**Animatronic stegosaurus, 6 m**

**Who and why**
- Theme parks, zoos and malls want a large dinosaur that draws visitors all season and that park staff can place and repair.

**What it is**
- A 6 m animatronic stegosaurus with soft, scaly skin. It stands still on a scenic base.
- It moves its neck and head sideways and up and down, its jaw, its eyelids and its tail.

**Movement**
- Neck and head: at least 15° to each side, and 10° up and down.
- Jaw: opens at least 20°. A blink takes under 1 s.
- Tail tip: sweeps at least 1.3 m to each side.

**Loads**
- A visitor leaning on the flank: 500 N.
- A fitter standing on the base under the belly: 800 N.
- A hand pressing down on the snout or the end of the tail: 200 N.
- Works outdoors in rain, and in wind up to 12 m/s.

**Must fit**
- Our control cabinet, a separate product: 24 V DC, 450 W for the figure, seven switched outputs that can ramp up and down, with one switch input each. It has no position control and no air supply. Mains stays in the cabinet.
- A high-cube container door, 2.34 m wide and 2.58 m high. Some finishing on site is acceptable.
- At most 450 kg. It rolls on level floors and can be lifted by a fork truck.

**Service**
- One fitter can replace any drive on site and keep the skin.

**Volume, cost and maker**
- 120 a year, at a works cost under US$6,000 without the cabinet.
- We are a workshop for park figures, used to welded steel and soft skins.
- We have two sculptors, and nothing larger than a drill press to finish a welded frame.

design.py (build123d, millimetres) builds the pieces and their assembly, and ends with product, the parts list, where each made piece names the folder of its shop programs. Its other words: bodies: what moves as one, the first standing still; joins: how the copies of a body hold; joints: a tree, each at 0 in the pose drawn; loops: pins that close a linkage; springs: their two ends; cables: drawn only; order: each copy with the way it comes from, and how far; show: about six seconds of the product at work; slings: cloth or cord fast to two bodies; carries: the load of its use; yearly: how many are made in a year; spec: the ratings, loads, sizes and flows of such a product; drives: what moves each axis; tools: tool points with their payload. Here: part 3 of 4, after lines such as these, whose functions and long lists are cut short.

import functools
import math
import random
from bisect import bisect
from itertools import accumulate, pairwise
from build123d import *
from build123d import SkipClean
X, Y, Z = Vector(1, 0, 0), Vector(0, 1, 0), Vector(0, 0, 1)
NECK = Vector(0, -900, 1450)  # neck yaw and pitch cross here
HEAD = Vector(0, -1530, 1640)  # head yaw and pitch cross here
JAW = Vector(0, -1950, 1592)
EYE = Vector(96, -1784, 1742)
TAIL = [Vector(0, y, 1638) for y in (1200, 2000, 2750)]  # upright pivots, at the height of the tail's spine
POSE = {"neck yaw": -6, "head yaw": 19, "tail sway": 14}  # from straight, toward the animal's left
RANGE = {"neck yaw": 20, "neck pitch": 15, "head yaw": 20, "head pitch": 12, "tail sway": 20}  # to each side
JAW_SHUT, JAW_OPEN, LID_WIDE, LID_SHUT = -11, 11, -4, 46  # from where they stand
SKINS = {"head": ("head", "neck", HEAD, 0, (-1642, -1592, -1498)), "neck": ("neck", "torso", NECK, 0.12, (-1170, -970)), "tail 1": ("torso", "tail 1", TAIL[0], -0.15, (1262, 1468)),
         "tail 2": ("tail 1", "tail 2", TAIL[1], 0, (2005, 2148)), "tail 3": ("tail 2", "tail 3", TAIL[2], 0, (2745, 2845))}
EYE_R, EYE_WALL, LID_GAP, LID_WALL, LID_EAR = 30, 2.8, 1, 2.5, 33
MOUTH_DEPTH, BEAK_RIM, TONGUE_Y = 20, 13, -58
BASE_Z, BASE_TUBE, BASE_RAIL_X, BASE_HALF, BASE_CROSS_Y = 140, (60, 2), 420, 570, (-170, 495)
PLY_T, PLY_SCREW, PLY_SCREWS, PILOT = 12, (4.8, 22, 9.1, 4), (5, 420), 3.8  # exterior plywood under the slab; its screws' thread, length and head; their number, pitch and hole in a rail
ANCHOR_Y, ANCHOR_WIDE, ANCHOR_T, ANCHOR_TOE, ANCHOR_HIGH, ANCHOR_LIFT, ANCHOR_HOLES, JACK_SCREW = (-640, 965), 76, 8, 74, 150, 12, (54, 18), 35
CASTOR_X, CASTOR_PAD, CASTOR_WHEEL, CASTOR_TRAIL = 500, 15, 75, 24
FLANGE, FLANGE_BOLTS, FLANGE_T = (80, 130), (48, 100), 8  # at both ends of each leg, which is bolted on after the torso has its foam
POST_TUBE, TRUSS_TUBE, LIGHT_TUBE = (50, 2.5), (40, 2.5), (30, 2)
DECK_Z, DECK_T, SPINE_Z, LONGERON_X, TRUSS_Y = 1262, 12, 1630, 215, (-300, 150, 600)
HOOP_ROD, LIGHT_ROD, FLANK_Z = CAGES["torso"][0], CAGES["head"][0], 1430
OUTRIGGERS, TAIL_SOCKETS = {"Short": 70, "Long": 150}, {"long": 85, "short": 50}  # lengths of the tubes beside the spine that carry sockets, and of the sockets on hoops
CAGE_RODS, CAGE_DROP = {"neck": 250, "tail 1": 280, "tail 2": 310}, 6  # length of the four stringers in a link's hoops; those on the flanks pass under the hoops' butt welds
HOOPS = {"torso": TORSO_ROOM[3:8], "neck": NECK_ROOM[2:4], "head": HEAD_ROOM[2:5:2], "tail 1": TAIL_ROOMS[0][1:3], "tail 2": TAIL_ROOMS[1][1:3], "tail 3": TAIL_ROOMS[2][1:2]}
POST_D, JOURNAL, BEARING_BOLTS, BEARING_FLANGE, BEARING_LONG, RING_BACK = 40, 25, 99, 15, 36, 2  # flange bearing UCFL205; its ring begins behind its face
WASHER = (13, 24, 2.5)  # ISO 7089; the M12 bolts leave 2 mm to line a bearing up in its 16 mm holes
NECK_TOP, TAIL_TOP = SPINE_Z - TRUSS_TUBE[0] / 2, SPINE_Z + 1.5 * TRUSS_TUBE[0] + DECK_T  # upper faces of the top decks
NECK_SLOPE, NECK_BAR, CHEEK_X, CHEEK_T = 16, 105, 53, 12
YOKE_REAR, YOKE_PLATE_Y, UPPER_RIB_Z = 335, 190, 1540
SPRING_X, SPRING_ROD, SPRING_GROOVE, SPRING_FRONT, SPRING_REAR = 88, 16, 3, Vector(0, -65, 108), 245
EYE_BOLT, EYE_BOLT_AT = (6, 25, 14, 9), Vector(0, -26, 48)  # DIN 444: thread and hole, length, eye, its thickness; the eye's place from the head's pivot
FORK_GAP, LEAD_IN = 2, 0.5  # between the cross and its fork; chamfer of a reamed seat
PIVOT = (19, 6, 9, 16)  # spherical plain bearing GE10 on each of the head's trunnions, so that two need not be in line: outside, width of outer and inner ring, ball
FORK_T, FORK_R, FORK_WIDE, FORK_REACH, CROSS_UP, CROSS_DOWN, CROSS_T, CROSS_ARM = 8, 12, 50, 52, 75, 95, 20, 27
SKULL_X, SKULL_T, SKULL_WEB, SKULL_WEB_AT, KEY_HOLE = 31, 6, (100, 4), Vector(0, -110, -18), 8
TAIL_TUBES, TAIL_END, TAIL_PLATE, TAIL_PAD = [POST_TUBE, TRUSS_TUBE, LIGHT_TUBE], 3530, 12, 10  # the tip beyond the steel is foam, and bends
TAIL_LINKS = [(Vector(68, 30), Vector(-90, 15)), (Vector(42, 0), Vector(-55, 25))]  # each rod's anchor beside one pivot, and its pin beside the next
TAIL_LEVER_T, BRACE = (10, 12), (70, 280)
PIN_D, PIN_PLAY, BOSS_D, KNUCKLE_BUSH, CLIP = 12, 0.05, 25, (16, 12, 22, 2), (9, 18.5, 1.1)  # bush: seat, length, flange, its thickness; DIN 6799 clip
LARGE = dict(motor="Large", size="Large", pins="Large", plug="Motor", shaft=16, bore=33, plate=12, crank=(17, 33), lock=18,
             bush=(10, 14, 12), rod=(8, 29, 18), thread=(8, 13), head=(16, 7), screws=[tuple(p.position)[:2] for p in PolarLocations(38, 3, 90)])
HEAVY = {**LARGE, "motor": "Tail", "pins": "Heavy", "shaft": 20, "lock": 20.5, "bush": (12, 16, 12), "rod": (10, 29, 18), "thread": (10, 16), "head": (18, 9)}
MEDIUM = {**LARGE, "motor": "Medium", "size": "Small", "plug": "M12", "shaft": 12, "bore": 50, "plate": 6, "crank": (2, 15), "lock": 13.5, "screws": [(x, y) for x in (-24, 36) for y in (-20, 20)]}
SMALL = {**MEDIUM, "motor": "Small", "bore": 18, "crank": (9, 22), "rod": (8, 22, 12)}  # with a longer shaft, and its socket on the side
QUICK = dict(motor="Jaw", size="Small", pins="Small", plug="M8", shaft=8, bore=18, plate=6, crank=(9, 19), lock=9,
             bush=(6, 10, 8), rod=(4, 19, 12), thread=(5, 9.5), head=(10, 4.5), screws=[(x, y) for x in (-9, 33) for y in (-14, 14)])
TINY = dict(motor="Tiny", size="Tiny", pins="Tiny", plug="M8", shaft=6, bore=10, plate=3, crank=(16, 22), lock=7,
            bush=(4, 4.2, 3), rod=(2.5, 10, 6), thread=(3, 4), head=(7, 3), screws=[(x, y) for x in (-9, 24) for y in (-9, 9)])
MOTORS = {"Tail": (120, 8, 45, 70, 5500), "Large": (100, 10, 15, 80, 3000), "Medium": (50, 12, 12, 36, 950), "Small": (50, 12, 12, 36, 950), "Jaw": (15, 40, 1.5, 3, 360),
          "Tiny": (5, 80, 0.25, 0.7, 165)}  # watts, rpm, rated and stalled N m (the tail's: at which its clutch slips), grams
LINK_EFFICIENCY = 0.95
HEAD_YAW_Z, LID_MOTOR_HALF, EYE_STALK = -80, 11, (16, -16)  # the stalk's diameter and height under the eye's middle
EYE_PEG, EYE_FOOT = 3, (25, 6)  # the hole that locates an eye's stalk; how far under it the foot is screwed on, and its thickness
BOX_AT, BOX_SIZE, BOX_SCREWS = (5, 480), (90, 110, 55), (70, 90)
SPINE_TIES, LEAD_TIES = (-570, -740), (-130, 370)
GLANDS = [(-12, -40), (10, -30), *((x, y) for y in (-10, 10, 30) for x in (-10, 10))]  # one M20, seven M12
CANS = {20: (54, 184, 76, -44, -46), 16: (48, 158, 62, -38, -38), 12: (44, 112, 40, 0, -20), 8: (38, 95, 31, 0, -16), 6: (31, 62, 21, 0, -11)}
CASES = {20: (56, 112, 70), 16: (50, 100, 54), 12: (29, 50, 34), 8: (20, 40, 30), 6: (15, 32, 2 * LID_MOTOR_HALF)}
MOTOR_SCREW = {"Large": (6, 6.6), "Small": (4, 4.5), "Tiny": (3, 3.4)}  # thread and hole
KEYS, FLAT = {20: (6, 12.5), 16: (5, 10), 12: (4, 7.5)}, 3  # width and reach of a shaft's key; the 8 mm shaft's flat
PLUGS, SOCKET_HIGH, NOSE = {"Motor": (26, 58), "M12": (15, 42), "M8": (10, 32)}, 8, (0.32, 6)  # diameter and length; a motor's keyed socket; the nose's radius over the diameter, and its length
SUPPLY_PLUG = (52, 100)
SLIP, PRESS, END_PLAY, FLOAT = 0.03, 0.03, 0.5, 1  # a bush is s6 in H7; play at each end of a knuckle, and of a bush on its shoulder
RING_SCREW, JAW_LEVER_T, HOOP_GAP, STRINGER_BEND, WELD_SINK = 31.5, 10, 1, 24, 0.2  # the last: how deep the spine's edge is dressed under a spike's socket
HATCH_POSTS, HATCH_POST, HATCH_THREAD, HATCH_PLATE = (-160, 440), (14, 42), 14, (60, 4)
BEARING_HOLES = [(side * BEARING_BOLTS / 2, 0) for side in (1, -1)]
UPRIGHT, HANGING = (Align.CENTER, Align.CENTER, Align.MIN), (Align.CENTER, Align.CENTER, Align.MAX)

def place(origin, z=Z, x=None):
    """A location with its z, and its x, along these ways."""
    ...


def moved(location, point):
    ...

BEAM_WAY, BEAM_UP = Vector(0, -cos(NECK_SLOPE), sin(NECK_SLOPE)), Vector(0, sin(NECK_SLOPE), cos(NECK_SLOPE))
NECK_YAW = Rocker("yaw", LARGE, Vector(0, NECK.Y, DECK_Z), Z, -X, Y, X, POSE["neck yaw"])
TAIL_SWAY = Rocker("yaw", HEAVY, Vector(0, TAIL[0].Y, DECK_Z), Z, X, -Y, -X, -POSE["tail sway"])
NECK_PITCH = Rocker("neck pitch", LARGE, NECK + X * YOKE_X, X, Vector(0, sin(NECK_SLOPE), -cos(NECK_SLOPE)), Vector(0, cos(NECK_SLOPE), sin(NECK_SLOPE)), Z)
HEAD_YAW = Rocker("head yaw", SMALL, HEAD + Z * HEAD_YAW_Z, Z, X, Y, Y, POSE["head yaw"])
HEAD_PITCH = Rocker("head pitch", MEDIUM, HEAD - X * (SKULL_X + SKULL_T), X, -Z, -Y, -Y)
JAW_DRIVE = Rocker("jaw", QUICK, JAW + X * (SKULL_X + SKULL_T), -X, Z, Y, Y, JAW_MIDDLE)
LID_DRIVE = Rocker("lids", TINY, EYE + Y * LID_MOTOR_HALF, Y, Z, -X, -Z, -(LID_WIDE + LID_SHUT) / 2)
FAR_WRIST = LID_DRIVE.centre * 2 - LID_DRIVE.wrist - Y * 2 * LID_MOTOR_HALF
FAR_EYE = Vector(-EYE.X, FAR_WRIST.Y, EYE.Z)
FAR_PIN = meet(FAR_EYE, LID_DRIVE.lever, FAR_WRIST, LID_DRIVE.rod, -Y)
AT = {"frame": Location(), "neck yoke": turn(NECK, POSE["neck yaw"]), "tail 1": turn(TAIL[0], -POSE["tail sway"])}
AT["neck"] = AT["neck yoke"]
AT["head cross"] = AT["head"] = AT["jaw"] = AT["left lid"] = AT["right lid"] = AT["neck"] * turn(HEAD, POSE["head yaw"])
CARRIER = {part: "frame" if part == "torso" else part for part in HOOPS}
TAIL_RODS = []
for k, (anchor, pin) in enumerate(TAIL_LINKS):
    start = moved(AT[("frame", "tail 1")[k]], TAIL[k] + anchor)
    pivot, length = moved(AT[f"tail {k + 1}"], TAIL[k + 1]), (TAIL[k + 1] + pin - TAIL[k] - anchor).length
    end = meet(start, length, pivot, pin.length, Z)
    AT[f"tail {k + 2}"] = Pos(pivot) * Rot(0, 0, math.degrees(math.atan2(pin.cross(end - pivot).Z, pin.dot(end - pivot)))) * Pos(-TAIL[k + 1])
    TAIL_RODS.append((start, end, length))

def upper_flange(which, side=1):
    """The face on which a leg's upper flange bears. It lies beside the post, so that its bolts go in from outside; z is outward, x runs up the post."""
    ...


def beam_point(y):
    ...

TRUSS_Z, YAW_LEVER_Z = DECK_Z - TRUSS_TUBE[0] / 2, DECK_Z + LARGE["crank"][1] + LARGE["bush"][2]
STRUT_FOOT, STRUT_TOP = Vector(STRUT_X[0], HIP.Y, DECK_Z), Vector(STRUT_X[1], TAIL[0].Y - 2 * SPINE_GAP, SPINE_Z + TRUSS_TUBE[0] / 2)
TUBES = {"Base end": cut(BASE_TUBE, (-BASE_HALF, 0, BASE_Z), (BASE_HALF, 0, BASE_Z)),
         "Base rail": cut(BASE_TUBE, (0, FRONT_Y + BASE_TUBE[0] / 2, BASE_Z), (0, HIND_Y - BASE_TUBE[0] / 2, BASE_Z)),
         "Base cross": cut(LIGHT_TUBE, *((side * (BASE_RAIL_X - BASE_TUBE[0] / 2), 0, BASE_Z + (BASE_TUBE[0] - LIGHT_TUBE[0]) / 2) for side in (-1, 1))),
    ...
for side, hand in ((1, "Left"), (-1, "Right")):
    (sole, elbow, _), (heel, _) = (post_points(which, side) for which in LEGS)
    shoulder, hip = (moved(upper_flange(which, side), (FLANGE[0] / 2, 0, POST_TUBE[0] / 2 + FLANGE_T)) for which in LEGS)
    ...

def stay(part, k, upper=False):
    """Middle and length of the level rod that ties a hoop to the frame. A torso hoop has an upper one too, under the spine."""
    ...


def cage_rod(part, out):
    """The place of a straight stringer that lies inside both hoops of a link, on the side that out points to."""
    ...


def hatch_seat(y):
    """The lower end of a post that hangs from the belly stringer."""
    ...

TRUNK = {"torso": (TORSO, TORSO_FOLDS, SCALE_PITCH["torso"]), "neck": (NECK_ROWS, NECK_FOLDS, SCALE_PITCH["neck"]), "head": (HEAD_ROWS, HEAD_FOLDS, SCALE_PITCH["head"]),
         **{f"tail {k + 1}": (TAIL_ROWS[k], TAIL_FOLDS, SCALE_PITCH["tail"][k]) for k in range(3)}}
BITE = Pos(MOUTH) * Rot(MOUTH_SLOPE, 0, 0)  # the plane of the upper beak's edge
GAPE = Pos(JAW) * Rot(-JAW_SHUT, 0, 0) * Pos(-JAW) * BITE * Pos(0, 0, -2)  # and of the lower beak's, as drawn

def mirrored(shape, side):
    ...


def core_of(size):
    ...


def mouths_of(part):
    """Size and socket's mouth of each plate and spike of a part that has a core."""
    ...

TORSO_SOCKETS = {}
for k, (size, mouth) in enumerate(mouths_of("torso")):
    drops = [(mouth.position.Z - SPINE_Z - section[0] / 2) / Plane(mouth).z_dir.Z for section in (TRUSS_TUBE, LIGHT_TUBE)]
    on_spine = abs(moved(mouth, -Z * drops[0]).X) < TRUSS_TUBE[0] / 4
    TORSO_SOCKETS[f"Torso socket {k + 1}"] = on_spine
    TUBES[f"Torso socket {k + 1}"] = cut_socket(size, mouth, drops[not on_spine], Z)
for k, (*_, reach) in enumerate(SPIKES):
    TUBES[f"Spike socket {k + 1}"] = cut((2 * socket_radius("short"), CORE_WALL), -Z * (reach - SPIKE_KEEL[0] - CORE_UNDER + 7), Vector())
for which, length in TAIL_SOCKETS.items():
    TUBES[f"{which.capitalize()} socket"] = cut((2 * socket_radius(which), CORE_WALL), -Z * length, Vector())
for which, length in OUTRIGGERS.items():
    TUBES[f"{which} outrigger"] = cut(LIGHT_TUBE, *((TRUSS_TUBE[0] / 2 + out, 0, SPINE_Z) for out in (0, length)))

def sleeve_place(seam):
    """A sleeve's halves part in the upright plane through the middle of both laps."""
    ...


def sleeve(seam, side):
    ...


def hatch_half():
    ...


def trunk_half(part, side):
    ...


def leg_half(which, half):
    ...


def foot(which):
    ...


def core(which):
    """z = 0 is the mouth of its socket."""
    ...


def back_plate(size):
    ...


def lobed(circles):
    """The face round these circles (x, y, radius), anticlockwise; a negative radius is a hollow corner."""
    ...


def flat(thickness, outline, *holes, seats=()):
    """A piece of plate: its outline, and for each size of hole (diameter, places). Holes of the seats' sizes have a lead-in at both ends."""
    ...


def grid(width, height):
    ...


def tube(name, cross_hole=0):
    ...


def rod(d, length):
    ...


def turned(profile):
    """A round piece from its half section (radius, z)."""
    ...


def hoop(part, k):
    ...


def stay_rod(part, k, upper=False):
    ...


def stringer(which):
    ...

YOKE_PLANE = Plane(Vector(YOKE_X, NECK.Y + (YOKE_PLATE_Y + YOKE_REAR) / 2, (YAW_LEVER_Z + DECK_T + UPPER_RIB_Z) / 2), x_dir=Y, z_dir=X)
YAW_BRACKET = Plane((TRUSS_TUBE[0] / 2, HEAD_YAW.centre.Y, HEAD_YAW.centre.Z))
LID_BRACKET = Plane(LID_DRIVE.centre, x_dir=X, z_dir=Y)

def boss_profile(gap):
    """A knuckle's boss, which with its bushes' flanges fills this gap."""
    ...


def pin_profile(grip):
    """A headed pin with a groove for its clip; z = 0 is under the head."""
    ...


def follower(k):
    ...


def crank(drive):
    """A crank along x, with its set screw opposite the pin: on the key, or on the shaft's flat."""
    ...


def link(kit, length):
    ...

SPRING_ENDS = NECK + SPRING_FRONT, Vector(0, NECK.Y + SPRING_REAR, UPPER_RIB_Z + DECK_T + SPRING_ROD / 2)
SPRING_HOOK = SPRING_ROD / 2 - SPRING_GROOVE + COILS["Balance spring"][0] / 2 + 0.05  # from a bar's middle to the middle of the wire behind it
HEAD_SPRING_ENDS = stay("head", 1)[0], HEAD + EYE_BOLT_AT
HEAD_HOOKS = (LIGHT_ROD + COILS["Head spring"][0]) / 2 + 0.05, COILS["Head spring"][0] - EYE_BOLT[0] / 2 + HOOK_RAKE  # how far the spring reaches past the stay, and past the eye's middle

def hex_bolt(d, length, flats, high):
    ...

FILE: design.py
def make_eye_bolt():
    """z = 0 is the middle of its eye."""
    d, length, eye, thick = EYE_BOLT
    with BuildPart() as bolt:
        Sphere(eye / 2, rotation=(90, 0, 0))
        Box(2 * eye, thick, 2 * eye, mode=Mode.INTERSECT)
        Cylinder(d / 2, length, align=HANGING)
        Cylinder(d / 2, eye, rotation=(90, 0, 0), mode=Mode.SUBTRACT)
    return bolt.part


def socket_screw(profile, key, deep):
    """A round screw with a hexagon socket in its top."""
    with BuildPart() as screw:
        add(turned(profile))
        with BuildSketch(Plane.XY.offset(profile[-1][1])):
            RegularPolygon(key / 2, 6, major_radius=False)
        extrude(amount=-deep, mode=Mode.SUBTRACT)
    return screw.part


def button_screw(d, length, head, high):
    return socket_screw([(0, -length), (d / 2, -length), (d / 2, 0), (head / 2, 0), (head / 2, 0.15 * high), (0.42 * head, 0.55 * high), (0.24 * head, high), (0, high)], 0.62 * d, 0.6 * high)


def set_screw(d, length):
    return socket_screw([(0, -length), (0.4 * d, -length), (d / 2, 0.1 * d - length), (d / 2, 0), (0, 0)], d / 2, 0.39 * length)


def shoulder_screw(kit):
    """z = 0 is where the shoulder seats."""
    (d, _, long), (thread, deep), (head, high) = kit["bush"], kit["thread"], kit["head"]
    r = (d - SLIP) / 2
    return socket_screw([(0, -deep), (thread / 2, -deep), (thread / 2, 0), (r, 0), (r, long), (head / 2, long), (head / 2, long + high), (0, long + high)], d / 2, 0.6 * high)


def bush(kit):
    inner, outer, long = kit["bush"]
    return turned([(inner / 2, FLOAT), ((outer + PRESS) / 2, FLOAT), ((outer + PRESS) / 2, long - FLOAT), (inner / 2, long - FLOAT)])


def make_pivot_outer_ring():
    outside, wide, _, ball = PIVOT
    with BuildPart() as ring:
        Cylinder(outside / 2, wide)
        Sphere(ball / 2, mode=Mode.SUBTRACT)
    return ring.part


def make_pivot_inner_ring():
    with BuildPart() as ring:
        Sphere((PIVOT[3] - SLIP) / 2)
        Box(PIVOT[0], PIVOT[0], PIVOT[2], mode=Mode.INTERSECT)
        Cylinder(LARGE["bush"][0] / 2, PIVOT[0], mode=Mode.SUBTRACT)
    return ring.part


def make_deck_screw():
    d, length, head, high = PLY_SCREW
    with BuildPart() as screw:
        add(turned([(0, -length), (0.1 * d, -length), (d / 2, 0.8 * d - length), (d / 2, 0), (head / 2, 0), (head / 2, 0.6 * high), (head / 3, high), (0, high)]))
        with BuildSketch(Plane.XY.offset(high)):
            Rectangle(d, 1)
            Rectangle(1, d)
        extrude(amount=-high / 2, mode=Mode.SUBTRACT)
    return screw.part


def make_flanged_bush():
    seat, long, flange, thick = KNUCKLE_BUSH
    return turned([(PIN_D / 2, thick - long), ((seat + PRESS) / 2, thick - long), ((seat + PRESS) / 2, 0), (flange / 2, 0), (flange / 2, thick), (PIN_D / 2, thick)])


def make_pin_clip():
    with BuildPart() as clip:
        Cylinder(CLIP[1] / 2, CLIP[2], align=UPRIGHT)
        Cylinder(CLIP[0] / 2, 4, mode=Mode.SUBTRACT)
        Box(CLIP[1], 0.85 * CLIP[0], 4, align=(Align.MIN, Align.CENTER, Align.CENTER), mode=Mode.SUBTRACT)
    return clip.part


def make_bearing_housing():
    with BuildPart() as housing:
        add(flat(BEARING_FLANGE, lobed([(BEARING_BOLTS / 2, 0, 15.5), (0, 0, 34), (-BEARING_BOLTS / 2, 0, 15.5), (0, 0, 34)]), (16, BEARING_HOLES)))
        Cylinder(33, 27, align=UPRIGHT)
        add(turned([(0, 0), (23, 0), (23, 4), (17.1, 4), (17.1, 9), (22.05, 9), (22.05, 23), (17.1, 23), (17.1, 27), (0, 27)]), mode=Mode.SUBTRACT)
    return housing.part


def make_bearing_ring():
    with BuildPart() as ring:
        add(turned([(JOURNAL / 2, RING_BACK), (17, RING_BACK), (17, 9.05), (22, 9.05), (22, 22.95), (17, 22.95), (17, BEARING_LONG), (JOURNAL / 2, BEARING_LONG)]))
        with Locations(place(Z * RING_SCREW, -Y)):
            Cylinder(3, 20, align=UPRIGHT, mode=Mode.SUBTRACT)
    return ring.part


def wheel_profile(kit, top, play=0.0):
    """A gearmotor's output: the shaft up to top, on its worm wheel."""
    r, wheel, middle = kit["shaft"] / 2 + play, 1.8 * kit["shaft"] + play, -2 * kit["shaft"] + 1
    half = kit["shaft"] / 2 + play
    foot = [(0, -top - 2 * LID_MOTOR_HALF), (r, -top - 2 * LID_MOTOR_HALF), (r, middle - half)] if kit is TINY else [(0, middle - half)]
    return [*foot, (wheel, middle - half), (wheel, middle + half), (r, middle + half), (r, top - LEAD_IN), (r - LEAD_IN, top), (0, top)]


def socket_place(kit):
    """The mouth of a motor's socket: on the can's side, or on its end for the motors in the skull."""
    _, end, d, y, z = CANS[kit["shaft"]]
    return place((end + SOCKET_HIGH, y, z), X) if kit in (MEDIUM, QUICK, TINY) else place((end - 18, y, z - d / 2 - SOCKET_HIGH), -Z)


def plug_nose(size, play):
    radius = NOSE[0] * PLUGS[size][0]
    with BuildPart() as nose:
        Cylinder(radius, NOSE[1] + play, align=HANGING)
        with Locations((radius, 0)):
            Box(1.4 + play, 1.4 + play, NOSE[1], align=HANGING)
    return nose.part


def motor_plug(size):
    """Its coupling ring, grip and gland."""
    d, long = PLUGS[size]
    with BuildPart() as plug:
        add(turned([(0, 0), (d / 2, 0), (d / 2, 0.3 * long), (0.43 * d, 0.3 * long), (0.43 * d, 0.75 * long), (0.32 * d, long), (0, long)]))
        add(plug_nose(size, 0))
    return plug.part


def tie(size, *cables):
    """A nylon band round a square tube and the cables (x, y, radius) on its upper side."""
    corner = size / 2 - 4
    loop = lambda out: lobed([(x, y, r + out) for x, y, r in ((corner, -corner, 4), (corner, corner, 4), *cables, (-corner, corner, 4), (-corner, -corner, 4))])
    return flat(5, loop(1.2) - loop(0))


def gearmotor(kit):
    """A worm gearmotor's case: its face on z = 0, its can along x."""
    (start, end, d, y, z), (reach, wide, deep), screw = CANS[kit["shaft"]], CASES[kit["shaft"]], MOTOR_SCREW[kit["size"]][0]
    with BuildPart() as case:
        if kit["size"] == "Large":
            with Locations((0, 0, -10)):
                Cylinder(reach, deep - 10, align=HANGING)
                Cylinder(16, 19, align=UPRIGHT)
            with Locations(*kit["screws"]):
                Cylinder(8, 12, align=HANGING)
            with Locations(place((-40, y, z), X)):
                Cylinder(17, start + 40, align=UPRIGHT)
        else:
            with BuildSketch(), Locations((start, 0)):
                RectangleRounded(start + reach, wide, 3, align=(Align.MAX, Align.CENTER))
            extrude(amount=-deep)
        with Locations(place((start, y, z), X)):
            Cylinder(d / 2, end - start, align=UPRIGHT)
        with Locations(socket_place(kit)):
            Cylinder(PLUGS[kit["plug"]][0] / 2, SOCKET_HIGH + 4, align=HANGING)
            add(plug_nose(kit["plug"], 0.2), mode=Mode.SUBTRACT)
        add(turned(wheel_profile(kit, 40, 0.05)), mode=Mode.SUBTRACT)
        with Locations(*kit["screws"]):
            Cylinder(screw / 2, 2.4 * screw, align=HANGING, mode=Mode.SUBTRACT)
    return case.part


def motor_shaft(kit):
    low, top = kit["crank"]
    with BuildPart() as shaft:
        add(turned(wheel_profile(kit, top, -SLIP / 2)))
        if kit["shaft"] in KEYS:
            with Locations((0, 0, low)):
                Box(*KEYS[kit["shaft"]][::-1], top - low, align=(Align.MAX, Align.CENTER, Align.MIN))
        elif kit is not TINY:
            with Locations((-FLAT, 0, low)):
                Box(4, 10, top, align=(Align.MAX, Align.CENTER, Align.MIN), mode=Mode.SUBTRACT)
    return shaft.part


CASTOR_HIGH = BASE_Z - BASE_TUBE[0] / 2 - CASTOR_PAD


def make_castor_fork():
    axle = CASTOR_WHEEL / 2
    with BuildPart() as fork:
        with BuildSketch(Plane.YZ):
            add(lobed([(CASTOR_TRAIL, axle, 11), (24, CASTOR_HIGH - 14, 2), (-24, CASTOR_HIGH - 14, 2)]))
        extrude(amount=19, both=True)
        Box(32, 120, CASTOR_WHEEL + 3, align=UPRIGHT, mode=Mode.SUBTRACT)
        with Locations((0, CASTOR_TRAIL, axle)):
            Cylinder(5, 44, rotation=(0, 90, 0))
        with Locations((0, 0, CASTOR_HIGH)):
            Cylinder(29, 13, align=HANGING)
            Cylinder(6, CASTOR_PAD - 1, align=UPRIGHT)
    return fork.part


def make_castor_wheel():
    r = CASTOR_WHEEL / 2
    return turned([(5.05, -15.8), (11, -15.8), (13, -8), (r - 12, -8), (r - 10, -14), (r - 3, -14), (r, -9), (r, 9), (r - 3, 14), (r - 10, 14), (r - 12, 8), (13, 8), (11, 15.8), (5.05, 15.8)])


def make_junction_box():
    with BuildPart() as box:
        with BuildSketch():
            RectangleRounded(*BOX_SIZE[:2], 6)
        extrude(amount=BOX_SIZE[2])
        with Locations(*((x, y, 0) for x, y in grid(*BOX_SCREWS))):
            Cylinder(2.25, 4, align=UPRIGHT, mode=Mode.SUBTRACT)
            with Locations((0, 0, 4)):
                Cylinder(5, BOX_SIZE[2], align=UPRIGHT, mode=Mode.SUBTRACT)
        with Locations(*((x, y, BOX_SIZE[2]) for x, y in GLANDS)):
            Cylinder(8, 14, align=UPRIGHT)
        with Locations((*GLANDS[0], BOX_SIZE[2])):
            Cylinder(12, 14, align=UPRIGHT)
    return box.part


def make_supply_plug():
    r, long = SUPPLY_PLUG[0] / 2, SUPPLY_PLUG[1]
    with BuildPart() as plug:
        add(turned([(0, 0), (11, 0), (14, 22), (r - 4, 32), (r - 4, long - 28), (r, long - 28), (r, long), (r - 4, long), (r - 4, long - 16), (0, long - 16)]))
        with Locations((0, r - 5, long - 16)):  # the key
            Box(4, 4, 14, align=UPRIGHT)
    return plug.part


# ---------------------------------------------------------------- pieces that differ only in their sizes
def make_base_end():
    return tube("Base end")


def make_fork_bearer():
    return tube("Fork bearer")


def make_hip_strut():
    return tube("Hip strut")


def make_base_cross():
    return tube("Base cross")


def make_shoulder_tube():
    return tube("Shoulder tube")


def make_hip_tube():
    return tube("Hip tube")


def make_longeron():
    return tube("Longeron")


def make_truss_cross():
    return tube("Truss cross")


def make_truss_leg():
    return tube("Truss leg")


def make_truss_diagonal():
    return tube("Truss diagonal")


def make_spine():
    return tube("Spine")


def make_riser():
    return tube("Riser")


def make_neck_bar():
    return tube("Neck bar")


def make_neck_beam():
    return tube("Neck beam")


def make_tail_brace():
    return tube("Tail brace")


def make_tail_spine_1():
    return tube("Tail spine 1")


def make_left_forearm_post():
    return tube("Left forearm post")


def make_left_arm_post():
    return tube("Left arm post")


def make_left_hind_post():
    return tube("Left hind post")


def make_right_forearm_post():
    return tube("Right forearm post")


def make_right_arm_post():
    return tube("Right arm post")


def make_right_hind_post():
    return tube("Right hind post")


def make_tail_spine_2():
    return tube("Tail spine 2", BOSS_D)


def make_tail_spine_3():
    return tube("Tail spine 3", BOSS_D)


def make_torso_socket_1():
    return tube("Torso socket 1")


def make_torso_socket_2():
    return tube("Torso socket 2")


def make_torso_socket_3():
    return tube("Torso socket 3")


def make_torso_socket_4():
    return tube("Torso socket 4")


def make_torso_socket_5():
    return tube("Torso socket 5")


def make_torso_socket_6():
    return tube("Torso socket 6")


def make_torso_socket_7():
    return tube("Torso socket 7")


def make_torso_socket_8():
    return tube("Torso socket 8")


def make_spike_socket_1():
    return tube("Spike socket 1")


def make_spike_socket_2():
    return tube("Spike socket 2")


def make_long_socket():
    return tube("Long socket")


def make_short_socket():
    return tube("Short socket")


def make_long_outrigger():
    return tube("Long outrigger")


def make_short_outrigger():
    return tube("Short outrigger")


def make_torso_hoop_1():
    return hoop("torso", 0)


def make_torso_stay_1():
    return stay_rod("torso", 0)


def make_torso_hoop_2():
    return hoop("torso", 1)


def make_torso_stay_2():
    return stay_rod("torso", 1)


def make_torso_hoop_3():
    return hoop("torso", 2)


def make_torso_stay_3():
    return stay_rod("torso", 2)


def make_torso_hoop_4():
    return hoop("torso", 3)


def make_torso_stay_4():
    return stay_rod("torso", 3)


def make_torso_hoop_5():
    return hoop("torso", 4)


def make_torso_stay_5():
    return stay_rod("torso", 4)


def make_neck_hoop_1():
    return hoop("neck", 0)


def make_neck_stay_1():
    return stay_rod("neck", 0)


def make_neck_hoop_2():
    return hoop("neck", 1)


def make_neck_stay_2():
    return stay_rod("neck", 1)


def make_head_hoop_1():
    return hoop("head", 0)


def make_head_stay_1():
    return stay_rod("head", 0)


def make_head_hoop_2():
    return hoop("head", 1)


def make_head_stay_2():
    return stay_rod("head", 1)


def make_tail_1_hoop_1():
    return hoop("tail 1", 0)


def make_tail_1_stay_1():
    return stay_rod("tail 1", 0)


def make_tail_1_hoop_2():
    return hoop("tail 1", 1)


def make_tail_1_stay_2():
    return stay_rod("tail 1", 1)


def make_tail_2_hoop_1():
    return hoop("tail 2", 0)


def make_tail_2_stay_1():
    return stay_rod("tail 2", 0)


def make_tail_2_hoop_2():
    return hoop("tail 2", 1)


def make_tail_2_stay_2():
    return stay_rod("tail 2", 1)


def make_tail_3_hoop_1():
    return hoop("tail 3", 0)


def make_tail_3_stay_1():
    return stay_rod("tail 3", 0)


def make_upper_stay_1():
    return stay_rod("torso", 0, upper=True)


def make_upper_stay_2():
    return stay_rod("torso", 1, upper=True)


def make_upper_stay_3():
    return stay_rod("torso", 2, upper=True)


def make_upper_stay_4():
    return stay_rod("torso", 3, upper=True)


def make_upper_stay_5():
    return stay_rod("torso", 4, upper=True)


def make_back_stringer():
    return stringer("back")


def make_belly_stringer():
    return stringer("belly")


def make_flank_stringer():
    return stringer("flank")


def make_neck_stringer():
    return rod(LIGHT_ROD, CAGE_RODS["neck"])


def make_tail_1_stringer():
    return rod(LIGHT_ROD, CAGE_RODS["tail 1"])


def make_tail_2_stringer():
    return rod(LIGHT_ROD, CAGE_RODS["tail 2"])


def make_follower_2():
    return follower(0)


def make_tail_boss_2():
    return turned(boss_profile(TAIL_TUBES[0][0]))


def make_tail_2_rod():
    return link(HEAVY, TAIL_RODS[0][2])


def make_follower_3():
    return follower(1)


def make_tail_boss_3():
    return turned(boss_profile(TAIL_TUBES[1][0]))


def make_tail_3_rod():
    return link(HEAVY, TAIL_RODS[1][2])


def make_jaw_boss():
    return turned(boss_profile(2 * SKULL_X))


def make_long_pin():
    return turned(pin_profile(TAIL_TUBES[0][0] + 2 * TAIL_PLATE))


def make_short_pin():
    return turned(pin_profile(TAIL_TUBES[1][0] + 2 * TAIL_PLATE))


def make_yaw_crank():
    return crank(NECK_YAW)


def make_yaw_rod():
    return link(NECK_YAW.kit, NECK_YAW.rod)


def make_tail_sway_crank():
    return crank(TAIL_SWAY)


def make_tail_sway_rod():
    return link(TAIL_SWAY.kit, TAIL_SWAY.rod)


def make_neck_pitch_crank():
    return crank(NECK_PITCH)


def make_neck_pitch_rod():
    return link(NECK_PITCH.kit, NECK_PITCH.rod)


def make_head_yaw_crank():
    return crank(HEAD_YAW)


def make_head_yaw_rod():
    return link(HEAD_YAW.kit, HEAD_YAW.rod)


def make_head_pitch_crank():
    return crank(HEAD_PITCH)


def make_head_pitch_rod():
    return link(HEAD_PITCH.kit, HEAD_PITCH.rod)


def make_jaw_crank():
    return crank(JAW_DRIVE)


def make_jaw_rod():
    return link(JAW_DRIVE.kit, JAW_DRIVE.rod)


def make_lids_crank():
    return crank(LID_DRIVE)


def make_lid_rod():
    return link(LID_DRIVE.kit, LID_DRIVE.rod)


def make_large_gearmotor():
    return gearmotor(LARGE)


def make_large_motor_shaft():
    return motor_shaft(LARGE)


def make_large_shoulder_screw():
    return shoulder_screw(LARGE)


def make_tail_gearmotor():
    return gearmotor(HEAVY)


def make_tail_motor_shaft():
    return motor_shaft(HEAVY)


def make_heavy_shoulder_screw():
    return shoulder_screw(HEAVY)


def make_medium_gearmotor():
    return gearmotor(MEDIUM)


def make_medium_motor_shaft():
    return motor_shaft(MEDIUM)


def make_small_gearmotor():
    return gearmotor(SMALL)


def make_small_motor_shaft():
    return motor_shaft(SMALL)


def make_small_shoulder_screw():
    return shoulder_screw(QUICK)


def make_jaw_gearmotor():
    return gearmotor(QUICK)


def make_jaw_motor_shaft():
    return motor_shaft(QUICK)


def make_tiny_gearmotor():
    return gearmotor(TINY)


def make_tiny_motor_shaft():
    return motor_shaft(TINY)


def make_tiny_shoulder_screw():
    return shoulder_screw(TINY)


def make_motor_plug():
    return motor_plug("Motor")


def make_m12_plug():
    return motor_plug("M12")


def make_m8_plug():
    return motor_plug("M8")


def make_large_bush():
    return bush(LARGE)


def make_heavy_bush():
    return bush(HEAVY)


def make_small_bush():
    return bush(QUICK)


def make_flange_bolt():
    return hex_bolt(10, 2 * FLANGE_T, 16, 6.4)


def make_bearing_bolt():
    return hex_bolt(12, 30, 18, 7.5)


def make_jack_screw():
    return hex_bolt(12, JACK_SCREW, 18, 7.5)


def make_large_motor_screw():
    return button_screw(6, 20, 10.5, 3.3)


def make_small_motor_screw():
    return button_screw(4, 12, 7.6, 2.2)


def make_tiny_motor_screw():
    return button_screw(3, 8, 5.7, 1.65)


def make_large_set_screw():
    return set_screw(6, 8)


def make_small_set_screw():
    return set_screw(4, 6)


def make_tiny_set_screw():
    return set_screw(3, 4)


def make_ring_set_screw():
    return set_screw(6, 6)


def make_hatch_screw():
    return button_screw(6, 12, 10.5, 3.3)


def make_lid_dowel():
    return rod(4, 16)


def make_spine_cable_tie():
    return tie(TRUSS_TUBE[0], (5, 23, 3), (-13, 23, 3))


def make_lead_cable_tie():
    return tie(TRUSS_TUBE[0], (8, 24, 4))


def make_neck_cable_tie():
    return tie(TRUSS_TUBE[0], (7, 24, 3), (-7, 24, 3))


def make_supply_cable_tie():
    return tie(POST_TUBE[0], (0, 35, 7))


def make_lid_insert():
    return turned([(1.5, -5), (2, -5), (2, 0), (1.5, 0)])


def make_left_torso_foam():
    return trunk_half("torso", 1)

def make_left_neck_foam():
    return trunk_half("neck", 1)


def make_left_head_foam():
    return trunk_half("head", 1)


def make_left_tail_1_foam():
    return trunk_half("tail 1", 1)


def make_left_tail_2_foam():
    return trunk_half("tail 2", 1)


def make_left_tail_3_foam():
    return trunk_half("tail 3", 1)


def make_left_hatch_foam():
    return hatch_half()


def make_left_front_leg_outer_foam():
    return leg_half("front", 1)


def make_left_front_leg_inner_foam():
    return leg_half("front", -1)


def make_left_front_toes():
    return foot("front")


def make_left_hind_leg_outer_foam():
    return leg_half("hind", 1)


def make_left_hind_leg_inner_foam():
    return leg_half("hind", -1)


def make_left_hind_toes():
    return foot("hind")


def make_right_torso_foam():
    return trunk_half("torso", -1)


def make_right_neck_foam():
    return trunk_half("neck", -1)


def make_right_head_foam():
    return trunk_half("head", -1)


def make_right_tail_1_foam():
    return trunk_half("tail 1", -1)


def make_right_tail_2_foam():
    return trunk_half("tail 2", -1)


def make_right_tail_3_foam():
    return trunk_half("tail 3", -1)


def make_right_hatch_foam():
    return mirrored(hatch_half(), -1)


def make_right_front_leg_outer_foam():
    return mirrored(leg_half("front", 1), -1)


def make_right_front_leg_inner_foam():
    return mirrored(leg_half("front", -1), -1)


def make_right_front_toes():
    return mirrored(foot("front"), -1)


def make_right_hind_leg_outer_foam():
    return mirrored(leg_half("hind", 1), -1)


def make_right_hind_leg_inner_foam():
    return mirrored(leg_half("hind", -1), -1)


def make_right_hind_toes():
    return mirrored(foot("hind"), -1)


def make_left_head_skin():
    return sleeve("head", 1)


def make_left_neck_skin():
    return sleeve("neck", 1)


def make_left_tail_1_skin():
    return sleeve("tail 1", 1)


def make_left_tail_2_skin():
    return sleeve("tail 2", 1)


def make_left_tail_3_skin():
    return sleeve("tail 3", 1)


def make_right_head_skin():
    return sleeve("head", -1)


def make_right_neck_skin():
    return sleeve("neck", -1)


def make_right_tail_1_skin():
    return sleeve("tail 1", -1)


def make_right_tail_2_skin():
    return sleeve("tail 2", -1)


def make_right_tail_3_skin():
    return sleeve("tail 3", -1)


def make_back_plate_850():
    return back_plate("850")


def make_back_plate_700():
    return back_plate("700")


def make_back_plate_640():
    return back_plate("640")


def make_back_plate_490():
    return back_plate("490")


def make_back_plate_530():
    return back_plate("530")


def make_back_plate_460():
    return back_plate("460")


def make_back_plate_380():
    return back_plate("380")


def make_back_plate_360():
    return back_plate("360")


def make_back_plate_230():
    return back_plate("230")


def make_back_plate_160():
    return back_plate("160")


def make_back_plate_120():
    return back_plate("120")


def make_long_core():
    return core("long")


def make_short_core():
    return core("short")


# ---------------------------------------------------------------- assembly, step by step
PLACES, BODIES, JOINS, ORDER, JOINTS, LOOPS, DRIVES = {}, {"frame": []}, [], [], [], [], []
SIDES = {1: "Left", -1: "Right"}


def spot(body, point):
    return [round(v, 4) for v in moved(AT[body], Vector(point))]


def heading(body, way):
    return [round(v, 6) for v in moved(AT[body], way) - AT[body].position]


def bring(steps, body, what, way, travel):
    """A step that brings this copy or group in along one way, or along several moves."""
    steps.append({"put": [what], **({"path": [heading(body, move) for move in way]} if isinstance(way, list) else {"from": heading(body, way), "travel": travel})})


def fit(steps, body, piece, at, way=Z, travel=120, **joins):
    """Put a copy on a link, joined to earlier ones. Without a way it comes in with the copy before."""
    PLACES.setdefault(piece, []).append(AT[body] * at)
    copy = f"{piece}-{len(PLACES[piece])}"
    BODIES.setdefault(body, []).append(copy)
    JOINS.extend([copy, other, kind] for kind, others in joins.items() for other in others)
    if way is None:
        steps[-1]["put"].append(copy)
    else:
        bring(steps, body, copy, way, travel)
    return copy


def fit_group(steps, body, name, group, way, travel=120):
    steps.append({"group": name, "steps": group})
    bring(steps, body, f"@{name}", way, travel)


def fit_tube(steps, body, piece, shift=Location(), way=Z, travel=120, **joins):
    return fit(steps, body, piece, shift * TUBES[piece][3], way, travel, **joins)


def fit_along(steps, body, piece, at, travel=30, **joins):
    """A screw, pin or bush, which goes in along its own axis."""
    return fit(steps, body, piece, at, Plane(at).z_dir, travel, **joins)


def hinge(name, on, moves, at, axis, travel=None):
    JOINTS.append({"name": name, "type": "hinge", "on": on, "moves": moves, "at": spot(on, at), "axis": heading(on, axis), **({"range": list(travel)} if travel else {})})


def fit_bearing(steps, body, shaft_body, at):
    fit_along(steps, body, "Bearing housing", at, 60)
    fit(steps, shaft_body, "Bearing ring", AT[shaft_body].inverse() * AT[body] * at, None)
    for x, y in BEARING_HOLES:
        fit_along(steps, body, "Bearing washer", at * Pos(x, y, BEARING_FLANGE), 20)
        fit_along(steps, body, "Bearing bolt", at * Pos(x, y, BEARING_FLANGE + WASHER[2]), 40)
    return AT[shaft_body].inverse() * AT[body] * at


def lock_ring(steps, shaft_body, at):
    fit_along(steps, shaft_body, "Ring set screw", at * Rot(0, 0, -90) * place(Vector((JOURNAL - SLIP) / 2 + 6, 0, RING_SCREW), X), 15)


def fit_crank(steps, body, name, kit, at):
    """A crank on its shaft, and the set screw that bears on the key or flat."""
    low, high = kit["crank"]
    fit_along(steps, body, f"{name} crank", at * Pos(0, 0, low), high - low + 2)
    fit_along(steps, body, f"{kit['size']} set screw", at * place(Vector(-kit["lock"], 0, (low + high) / 2), -X), 15)


def fit_motor(steps, carrier, name, drive, travel):
    """A gearmotor behind its bracket, with its crank."""
    body, size, motor = f"{name.lower()} crank", drive.kit["size"], drive.kit["motor"]
    AT[body], shaft = AT[carrier], place(drive.centre, drive.axis, drive.wrist - drive.centre)
    parts = [fit(steps, carrier, f"{motor} gearmotor", drive.motor, -drive.axis, travel), fit(steps, body, f"{motor} motor shaft", shaft, None)]
    for screw in drive.screws:
        fit_along(steps, carrier, f"{size} motor screw", screw * Pos(0, 0, drive.kit["plate"]), 22)
    fit_along(steps, carrier, f"{drive.kit['plug']} plug", drive.motor * socket_place(drive.kit), 10, press=parts[:1])  # it plugs in and latches
    fit_crank(steps, body, "Yaw" if drive is NECK_YAW else name, drive.kit, shaft)
    hinge(body, carrier, body, drive.centre, drive.axis)
    _, rpm, rated, peak, _ = MOTORS[motor]
    ratio = drive.lever / drive.crank  # at mid stroke, where the crank has least purchase
    DRIVES.append({"joint": name.lower(), "by": parts, "rated": int(rated * ratio * LINK_EFFICIENCY * 10) / 10, "peak": int(peak * ratio * LINK_EFFICIENCY * 10) / 10,
                   "speed": round(6 * rpm / ratio), "brake": False})


def fit_link(steps, name, piece, kit, first, second, axis, way, travel=60):
    """A rod on two shoulder screws. Each end is its link, the point where the rod's bush begins, and whether the screw goes in from that side."""
    carrier, body, long = first[0], f"{name} rod", kit["bush"][2]
    AT[body], group = AT[carrier], []
    link = fit(group, body, piece, place(first[1] + axis * ((long - kit["rod"][0]) / 2), axis, second[1] - first[1]))
    for _, point, _ in (first, second) if kit is not TINY else ():
        fit_along(group, body, f"{kit['pins']} bush", place(point, axis), press=[link])
    if kit is TINY:
        bring(steps, body, link, way, travel)
    else:
        fit_group(steps, body, body, group, way, travel)
    for on, point, from_below in (first, second):
        seat = place(point + axis * long, -axis) if from_below else place(point, axis)
        fit_along(steps, on, f"{kit['pins']} shoulder screw", AT[on].inverse() * AT[carrier] * seat, long + kit["thread"][1] + 1)
    hinge(body, carrier, body, first[1] + axis * (long / 2), axis)
    LOOPS.append({"between": [body, second[0]], "at": spot(body, second[1] + axis * (long / 2)), "axis": heading(body, axis)})


def fit_rod(steps, name, piece, drive, lever, lever_over, way, travel=60):
    up = drive.axis * drive.kit["crank"][1]
    fit_link(steps, name.lower(), piece, drive.kit, (f"{name.lower()} crank", drive.wrist + up, False), (lever, drive.pin + up, lever_over), drive.axis, way, travel)


def fit_hoops(steps, part, carriers, way=-Y):
    """The hoops of a part, each on a level stay that is welded to the frame."""
    hoops = {}
    for k in reversed(range(len(HOOPS[part]))):
        (y, _, middle, _), (centre, length), body = HOOPS[part][k], stay(part, k), CARRIER[part]
        tie = fit(steps, body, f"{part.capitalize()} stay {k + 1}", place(centre - X * length / 2, X), X, length, weld=carriers)
        hoops[k] = fit(steps, body, f"{part.capitalize()} hoop {k + 1}", place((0, y, middle), -Y), way, 1400, weld=[tie])
    for out in (Z, -Z, X, -X) if part in CAGE_RODS else ():
        fit(steps, CARRIER[part], f"{part.capitalize()} stringer", cage_rod(part, out), -Plane(cage_rod(part, out)).z_dir, CAGE_RODS[part], weld=list(hoops.values()))
    return [hoops[k] for k in sorted(hoops)]


def fit_pivot(steps, body, at, seat):
    """A spherical bearing on a trunnion's shoulder, just under the screw's head."""
    at *= Pos(0, 0, LARGE["bush"][2] - END_PLAY - PIVOT[2] / 2)
    fit_along(steps, body, "Pivot outer ring", at, press=[seat])
    fit(steps, "head cross", "Pivot inner ring", at, None)


def fit_boss(steps, body, piece, at, gap, into):
    return fit_along(steps, body, piece, at, gap + 10, weld=[into])


def fit_bushes(steps, body, at, gap, boss):
    for flip in (0, 180):
        fit_along(steps, body, "Flanged bush", at * Rot(flip, 0, 0) * Pos(0, 0, gap / 2 - KNUCKLE_BUSH[3] - END_PLAY), press=[boss])


def fit_pin(steps, body, piece, at, grip):
    pin = fit_along(steps, body, piece, at * Pos(0, 0, grip / 2 + END_PLAY), grip + 10)
    fit(steps, body, "Pin clip", at * Pos(0, 0, -grip / 2 - END_PLAY - CLIP[2] - 0.025), -Plane(at).x_dir, 25, snap=[pin])


def fit_tie(steps, body, piece, at, tube):
    fit(steps, body, piece, at, tie=[tube])
    steps[-1] = {"put": steps[-1]["put"], "in_place": "tied"}


def flange_bolts(face):
    """Four bolts through the plate that lies on this face."""
    for x, y in grid(*FLANGE_BOLTS):
        fit_along(ORDER, "frame", "Flange bolt", face * Pos(x, y, FLANGE_T), 60)


# The truss; the whole skeleton is MIG welded
longerons = [fit_tube(ORDER, "frame", "Longeron", Pos(LONGERON_X, 0, 0))]
crosses = [fit_tube(ORDER, "frame", "Truss cross", Pos(0, y, 0), weld=longerons) for y in TRUSS_Y]
longerons.append(fit_tube(ORDER, "frame", "Longeron", Pos(-LONGERON_X, 0, 0), -X, weld=crosses))
struts = [fit_tube(ORDER, "frame", "Truss diagonal", Pos(0, TRUSS_Y[k], 0) * Rot(0, 0, 90 * k), weld=[crosses[k]]) for k in (0, 2)]
struts += [fit_tube(ORDER, "frame", "Truss leg", Pos(0, y, 0) * Rot(0, 0, 180 * k), X * side, 300, weld=[longerons[k]]) for y in TRUSS_Y for k, side in enumerate(SIDES)]
spine = fit_tube(ORDER, "frame", "Spine", weld=struts)
torso_hoops = fit_hoops(ORDER, "torso", longerons)
stringers = {}
for which, swing in (("Back", 90), ("Belly", -90), ("Flank", 0), ("Flank", 180)):
    out = X.rotate(-Axis.Y, swing)
    stringers[which] = fit(ORDER, "frame", f"{which} stringer", place(Z * FLANK_Z, Y.cross(out), Y), [-out * 100, Y * 2000], weld=torso_hoops)
for k, ring in enumerate(torso_hoops):
    centre, length = stay("torso", k, upper=True)
    fit(ORDER, "frame", f"Upper stay {k + 1}", place(centre - X * length / 2, X), X, length, weld=[spine, ring])
for y in HATCH_POSTS:
    fit(ORDER, "frame", "Hatch post", Pos(hatch_seat(y)), -Z, weld=[stringers["Belly"]])
SOCKETS = {"torso": []}
for name, on_spine in TORSO_SOCKETS.items():
    foot_at, under = TUBES[name][3].position, spine
    if not on_spine:
        which = "Short" if abs(foot_at.X) < OUTRIGGERS["Short"] else "Long"
        under = fit_tube(ORDER, "frame", f"{which} outrigger", Pos(0, foot_at.Y, 0) * Rot(0, 0, 180 * (foot_at.X < 0)), Z, 60, weld=[spine])
    SOCKETS["torso"].append(fit_tube(ORDER, "frame", name, way=Plane(TUBES[name][3]).z_dir, weld=[under]))
riser = fit_tube(ORDER, "frame", "Riser", weld=[spine])
for which, piece, pivot, way, cross, top, holder in (("front", "Shoulder tube", NECK, -1, crosses[0], NECK_TOP, spine), ("hind", "Hip tube", TAIL[0], 1, crosses[2], TAIL_TOP, riser)):
    across = fit_tube(ORDER, "frame", piece, way=Y * way, weld=longerons)
    for side in SIDES:
        fit(ORDER, "frame", "Nut plate", upper_flange(which, side) * Pos(0, 0, -FLANGE_T), X * side, weld=[across])
    if which == "hind":  # two struts hold the riser, and so the tail's upper bearing, against the tail's sway
        middle = (STRUT_FOOT + STRUT_TOP) / 2
        for shift in (Location(), Pos(-middle.X, middle.Y, middle.Z) * Rot(180, 0, 0) * Pos(-middle)):
            fit_tube(ORDER, "frame", "Hip strut", shift, Y, weld=[across, riser])
    at = Pos(0, pivot.Y, 0) * Rot(0, 0, 90 + 90 * way)
    fit(ORDER, "frame", "Lower deck", at * Pos(0, 0, DECK_Z), Y * way, 700, weld=[across, cross])
    fit(ORDER, "frame", "Top deck", at * Pos(0, 0, top - DECK_T), Y * way, 200, weld=[holder])


def fit_post_bearings(body, pivot, top):
    for at in (Pos(0, pivot.Y, DECK_Z) * Rot(0, 180, 0), Pos(0, pivot.Y, top)):
        lock_ring(ORDER, body, fit_bearing(ORDER, "frame", body, at * Rot(0, 0, 180 * (pivot.Y > 0))))


# Neck yaw: the yoke
group = []
post = fit(group, "neck yoke", "Neck post", Pos(0, NECK.Y, DECK_Z))
lever = fit(group, "neck yoke", "Yaw lever", Pos(0, NECK.Y, YAW_LEVER_Z), -Z, weld=[post])
wall = fit(group, "neck yoke", "Yoke plate", Location(YOKE_PLANE), weld=[lever])
rib = fit(group, "neck yoke", "Upper rib", Pos(0, NECK.Y, UPPER_RIB_Z), Z, 150, weld=[post, wall])
fit(group, "neck yoke", "Spring bar", place(SPRING_ENDS[1], X), weld=[rib])
fit_motor(group, "neck yoke", "Neck pitch", NECK_PITCH, travel=100)
fit_group(ORDER, "frame", "yoke", group, -Y, 600)
fit_post_bearings("neck yoke", NECK, NECK_TOP)
fit_motor(ORDER, "frame", "Neck yaw", NECK_YAW, travel=100)
fit_rod(ORDER, "Neck yaw", "Yaw rod", NECK_YAW, "neck yoke", True, -X)
fit(ORDER, "frame", "Junction box", Pos(BOX_AT[0], NECK.Y + BOX_AT[1], DECK_Z + DECK_T), [Z * 40, X * 600])
for x, y in grid(*BOX_SCREWS):
    fit_along(ORDER, "frame", "Small motor screw", Pos(BOX_AT[0] + x, NECK.Y + BOX_AT[1] + y, DECK_Z + DECK_T + 4), 80)

# Neck pitch: the neck frame
group = []
bar = fit_tube(group, "neck", "Neck bar")
cheeks = [fit(group, "neck", f"{SIDES[side]} cheek", place(NECK + X * x, X), X * side, weld=[bar]) for side, x in ((1, CHEEK_X), (-1, -CHEEK_X - CHEEK_T))]
fit_along(group, "neck", "Spring bar", place(SPRING_ENDS[0], X), 220, weld=cheeks)
beam = fit_tube(group, "neck", "Neck beam", way=BEAM_WAY, weld=[bar])
for side in SIDES:
    corner = NECK + BEAM_WAY * (NECK_BAR + TRUSS_TUBE[0] / 2) + (X * TRUSS_TUBE[0] + BEAM_UP * SMALL["plate"]) * (side / 2)
    fit(group, "neck", "Neck gusset", place(corner, -BEAM_UP * side, X * side), BEAM_UP, weld=[bar, beam])
fit(group, "neck", "Yaw bracket", Location(YAW_BRACKET), X, weld=[beam])
neck_hoops = fit_hoops(group, "neck", [beam], BEAM_WAY)
fork = fit(group, "neck", "Head fork", Pos(HEAD), -Y, weld=[beam])
trunnions = [place(HEAD + Z * CROSS_UP), place(HEAD - Z * CROSS_DOWN, -Z)]
for at in trunnions:
    fit_pivot(group, "neck", at, fork)
fit_motor(group, "neck", "Head yaw", HEAD_YAW, travel=40)
fit_group(ORDER, "neck", "neck frame", group, -Y, 400)
fit_along(ORDER, "neck yoke", "Pitch shaft", place(NECK, X), 220)
fit_along(ORDER, "neck yoke", "Large set screw", place(NECK - Y * ((JOURNAL - SLIP) / 2 + 8), -Y), 15)
for side in SIDES:
    lock_ring(ORDER, "neck yoke", fit_bearing(ORDER, "neck", "neck yoke", place(NECK + X * side * (CHEEK_X + CHEEK_T), X * side, Y * side)))
fit_rod(ORDER, "Neck pitch", "Neck pitch rod", NECK_PITCH, "neck", False, X)
SPRINGS = []
for side in SIDES:
    front, rear = (end + X * side * SPRING_X for end in SPRING_ENDS)
    way = (front - rear).normalized()
    SPRINGS.append({"copy": fit(ORDER, "neck yoke", "Balance spring", place(rear - way * SPRING_HOOK, way, X.cross(way)), X * side, 60),
                    "from": ["neck yoke", spot("neck", rear)], "to": ["neck", spot("neck", front)]})

# Head yaw: the cross
fit(ORDER, "head cross", "Head cross", place(HEAD + Y * CROSS_T / 2, -Y), -Y)
group = []  # the eye bolt sets the head spring's pull
fit(group, "head cross", "Eye bolt", place(HEAD + EYE_BOLT_AT, -Y))
fit(group, "head cross", "Lock nut", place(HEAD + (0, -CROSS_T / 2, EYE_BOLT_AT.Z), -Y), Y, 20)
fit_group(ORDER, "head cross", "spring anchor", group, -Y, 30)
for at in trunnions:
    fit_along(ORDER, "head cross", "Large shoulder screw", at)
fit_rod(ORDER, "Head yaw", "Head yaw rod", HEAD_YAW, "head cross", True, [X * 12, -Y * 400])

# Head pitch: the skull, with its eyes and jaw
group = []
skull = [fit(group, "head", "Skull plate", place(HEAD + X * SKULL_X, X))]
bracket = fit(group, "head", "Lid bracket", Location(LID_BRACKET), -X, weld=skull)
web = fit(group, "head", "Skull web", Pos(HEAD + SKULL_WEB_AT), -X, weld=skull)
skull.append(fit(group, "head", "Skull plate", place(HEAD - X * (SKULL_X + SKULL_T), X), -X, weld=[bracket, web]))
head_hoops = fit_hoops(group, "head", skull)
trunnions = [place(HEAD + X * side * CROSS_ARM, X * side) for side in SIDES]
for at, plate in zip(trunnions, skull):
    fit_pivot(group, "head", at, plate)
for side, pin, pivot in ((1, LID_DRIVE.pin, EYE + Y * LID_MOTOR_HALF), (-1, FAR_PIN, FAR_EYE)):
    eye, centre, up, parts = f"{SIDES[side].lower()} lid", Vector(side * EYE.X, EYE.Y, EYE.Z), (pin - pivot).normalized(), []
    ball = fit(parts, "head", "Eyeball", place(centre, Z, X * side))
    lid = fit(parts, eye, "Eyelid", place(centre, up, (Y * side).cross(up)), (Z + X * side).normalized(), 70)
    fit_along(parts, eye, "Lid insert", place(centre + up * LID_DRIVE.lever + Y * side * LID_EAR, Y * side), press=[lid])  # its knurls are melted into the nylon
    for way in (Y, -Y):
        fit_along(parts, "head", "Lid dowel", place(centre + way * (LID_EAR - 16), way), glue=[ball])  # epoxy
    fit_group(group, "head", eye, parts, X * side)
    fit_along(group, "head", "Small motor screw", place((side * (SKULL_X + SKULL_T + EYE_FOOT[1]), EYE.Y, EYE.Z + EYE_STALK[1] - EYE_FOOT[0]), X * side), 100)
    hinge(eye if side < 0 else "lids", "head", eye, centre, Y * side, (LID_WIDE, LID_SHUT) if side > 0 else None)
fit_motor(group, "head", "Lids", LID_DRIVE, travel=30)
fit_crank(group, "lids crank", "Lids", TINY, place(LID_DRIVE.centre - Y * 2 * LID_MOTOR_HALF, -Y, LID_DRIVE.centre - LID_DRIVE.wrist))
fit_rod(group, "Lids", "Lid rod", LID_DRIVE, "left lid", False, Y, 20)
fit_link(group, "right lid", "Lid rod", TINY, *((body, point - Y * TINY["crank"][1], False) for body, point in (("lids crank", FAR_WRIST), ("right lid", FAR_PIN))), -Y, -Y, 20)
fit_motor(group, "head", "Head pitch", HEAD_PITCH, travel=22)
fit_motor(group, "head", "Jaw", JAW_DRIVE, travel=22)
parts, at = [], place(JAW, X)
jaw_lever = fit(parts, "jaw", "Jaw lever", at)
fit_bushes(parts, "jaw", at, 2 * SKULL_X, fit_boss(parts, "jaw", "Jaw boss", at, 2 * SKULL_X, jaw_lever))
fit_group(group, "head", "jaw frame", parts, -Y)
fit_pin(group, "head", "Long pin", at, 2 * (SKULL_X + SKULL_T))
fit_rod(group, "Jaw", "Jaw rod", JAW_DRIVE, "jaw", True, Z, 20)
fit_group(ORDER, "head", "skull", group, -Y, 200)
for at in trunnions:
    fit_along(ORDER, "head cross", "Large shoulder screw", at)
fit_rod(ORDER, "Head pitch", "Head pitch rod", HEAD_PITCH, "head cross", True, [-Z * 16, -Y * 50, -Z * 15, -Y * 700])
front, rear = HEAD_SPRING_ENDS
way = (front - rear).normalized()
SPRINGS.append({"copy": fit(ORDER, "head cross", "Head spring", place(rear - way * HEAD_HOOKS[1], way, X.cross(way)), (Z - Y * 0.6).normalized(), 60),
                "from": ["head cross", spot("head", rear)], "to": ["head", spot("head", front)]})

# The tail, link by link
tail_hoops = []
for k, pivot in enumerate(TAIL):
    body, group, half = f"tail {k + 1}", [], TAIL_TUBES[k][0] / 2
    back = fit_tube(group, body, f"Tail spine {k + 1}")
    tail_hoops.append(fit_hoops(group, body, [back]))
    SOCKETS[body] = []
    for j, (size, mouth) in enumerate(mouths_of(body)):
        if size == "spike":
            piece, beside = f"Spike socket {j % 2 + 1}", [back, SOCKETS[body][j - 2]] if j > 1 else [back]
        else:
            piece, beside = f"{core_of(size).capitalize()} socket", [tail_hoops[k][mouth.position.Y > (HOOPS[body][0][0] + HOOPS[body][1][0]) / 2]]
        SOCKETS[body].append(fit_tube(group, body, piece, mouth, Plane(mouth).z_dir, weld=beside))
    if k == 0:
        post = fit(group, body, "Tail post", Pos(0, pivot.Y, DECK_Z), -Y, weld=[back])
        for z, way in ((half, Z), (-half - TAIL_PLATE, -Z)):
            fit(group, body, "Root plate", Pos(pivot + Z * z), way, 450, weld=[post, back])
        lever = fit(group, body, "Tail lever", Pos(0, pivot.Y, YAW_LEVER_Z), -Z, weld=[post])
        fit_tube(group, body, "Tail brace", way=X, weld=[lever, back])
    else:
        gap, at = TAIL_TUBES[k - 1][0], Pos(pivot)
        boss = fit_boss(group, body, f"Tail boss {k + 1}", at, gap, back)
        lever = fit(group, body, f"Follower {k + 1}", Pos(pivot + Z * half), weld=[back])
        fit(group, body, "Lever pad", Pos(pivot + TAIL_LINKS[k - 1][1] + Z * (half + TAIL_LEVER_T[k - 1])), weld=[lever])
    if k < 2:
        for piece, z, way in ((("Anchor fork", "Tail fork")[k], half, Z), ("Tail fork", -half - TAIL_PLATE, -Z)):
            fit(group, body, piece, Pos(TAIL[k + 1] + Z * z), way, weld=[back])
    if k == 0:
        fit_group(ORDER, "frame", "tail root", group, Y, 300)
        fit_post_bearings(body, pivot, TAIL_TOP)
        fit_motor(ORDER, "frame", "Tail sway", TAIL_SWAY, travel=100)
        fit_rod(ORDER, "Tail sway", "Tail sway rod", TAIL_SWAY, body, True, X)
        continue
    fit_bushes(group, body, at, gap, boss)
    fit_group(ORDER, body, f"{body} frame", group, Y, 150)
    fit_pin(ORDER, f"tail {k}", ("Long pin", "Short pin")[k - 1], at, gap + 2 * TAIL_PLATE)
    carrier, up = ("frame", "tail 1")[k - 1], Z * (half + TAIL_LEVER_T[k - 1] + TAIL_PAD)
    start, end = (moved(AT[carrier].inverse(), point + up) for point in TAIL_RODS[k - 1][:2])
    fit_link(ORDER, body, f"Tail {k + 1} rod", HEAVY, (carrier, start, k == 1), (body, end, False), Z, [Z * 2 * (k - 1), (end - start) * 1.2][2 - k:])
    hinge(body, f"tail {k}", body, pivot, Z)

hinge("neck yaw", "frame", "neck yoke", NECK, Z, (way * RANGE["neck yaw"] - POSE["neck yaw"] for way in (-1, 1)))
hinge("neck pitch", "neck yoke", "neck", NECK, -X, (way * RANGE["neck pitch"] for way in (-1, 1)))
hinge("head yaw", "neck", "head cross", HEAD, Z, (way * RANGE["head yaw"] - POSE["head yaw"] for way in (-1, 1)))
hinge("head pitch", "head cross", "head", HEAD, -X, (way * RANGE["head pitch"] for way in (-1, 1)))
hinge("jaw", "head", "jaw", JAW, X, (JAW_SHUT, JAW_OPEN))
hinge("tail sway", "frame", "tail 1", TAIL[0], -Z, (way * RANGE["tail sway"] - POSE["tail sway"] for way in (-1, 1)))
for y in SPINE_TIES:
    fit_tie(ORDER, "frame", "Spine cable tie", place((0, y, SPINE_Z), -Y), spine)
for y in LEAD_TIES:
    fit_tie(ORDER, "frame", "Lead cable tie", place((LONGERON_X, y, TRUSS_Z), -Y, Z), longerons[0])
fit_tie(ORDER, "neck", "Neck cable tie", place(beam_point(-1360), BEAM_WAY, BEAM_UP), beam)

# The flesh goes on in halves, with contact adhesive on the hoops and the seam, after the bare frame has run for a day
# whatever the hatch doesn't reach is served by slitting that seam and gluing it again
halves = {}
for part, hoops in zip(TRUNK, (torso_hoops, neck_hoops, head_hoops, *tail_hoops[:2], [*tail_hoops[2], "Tail spine 3-1"])):
    for side, hand in SIDES.items():
        halves[part, side] = fit(ORDER, CARRIER[part], f"{hand} {part} foam", Location(), X * side, 500, glue=hoops + [halves[part, 1]] if side < 0 else hoops)
SLINGS = []  # a sleeve is fast to two links, and stretches and wrinkles between them
for seam, (before, after, *_) in SKINS.items():
    body, done = CARRIER[seam], []
    for side, hand in SIDES.items():
        at = AT[body].inverse() * sleeve_place(seam)
        done.append(fit(ORDER, body, f"{hand} {seam} skin", at, Plane(at).x_dir * side, 400, glue=[halves[before, side], halves[after, side], *done]))
        SLINGS.append([done[-1], CARRIER[before], CARRIER[after]])
group = []
beak = fit(group, "jaw", "Lower beak", GAPE, glue=[jaw_lever])
fit_along(group, "jaw", "Tongue", GAPE * Pos(0, TONGUE_Y, -MOUTH_DEPTH), glue=[beak])
fit_group(ORDER, "jaw", "mouth", group, -Plane(GAPE).y_dir, 200)
fit(ORDER, "head", "Upper beak", BITE, -Y, glue=[halves["head", side] for side in SIDES])

# Each post is bolted to the truss from the side, and the base under the posts. The foam then covers these joints for good
legs = {}
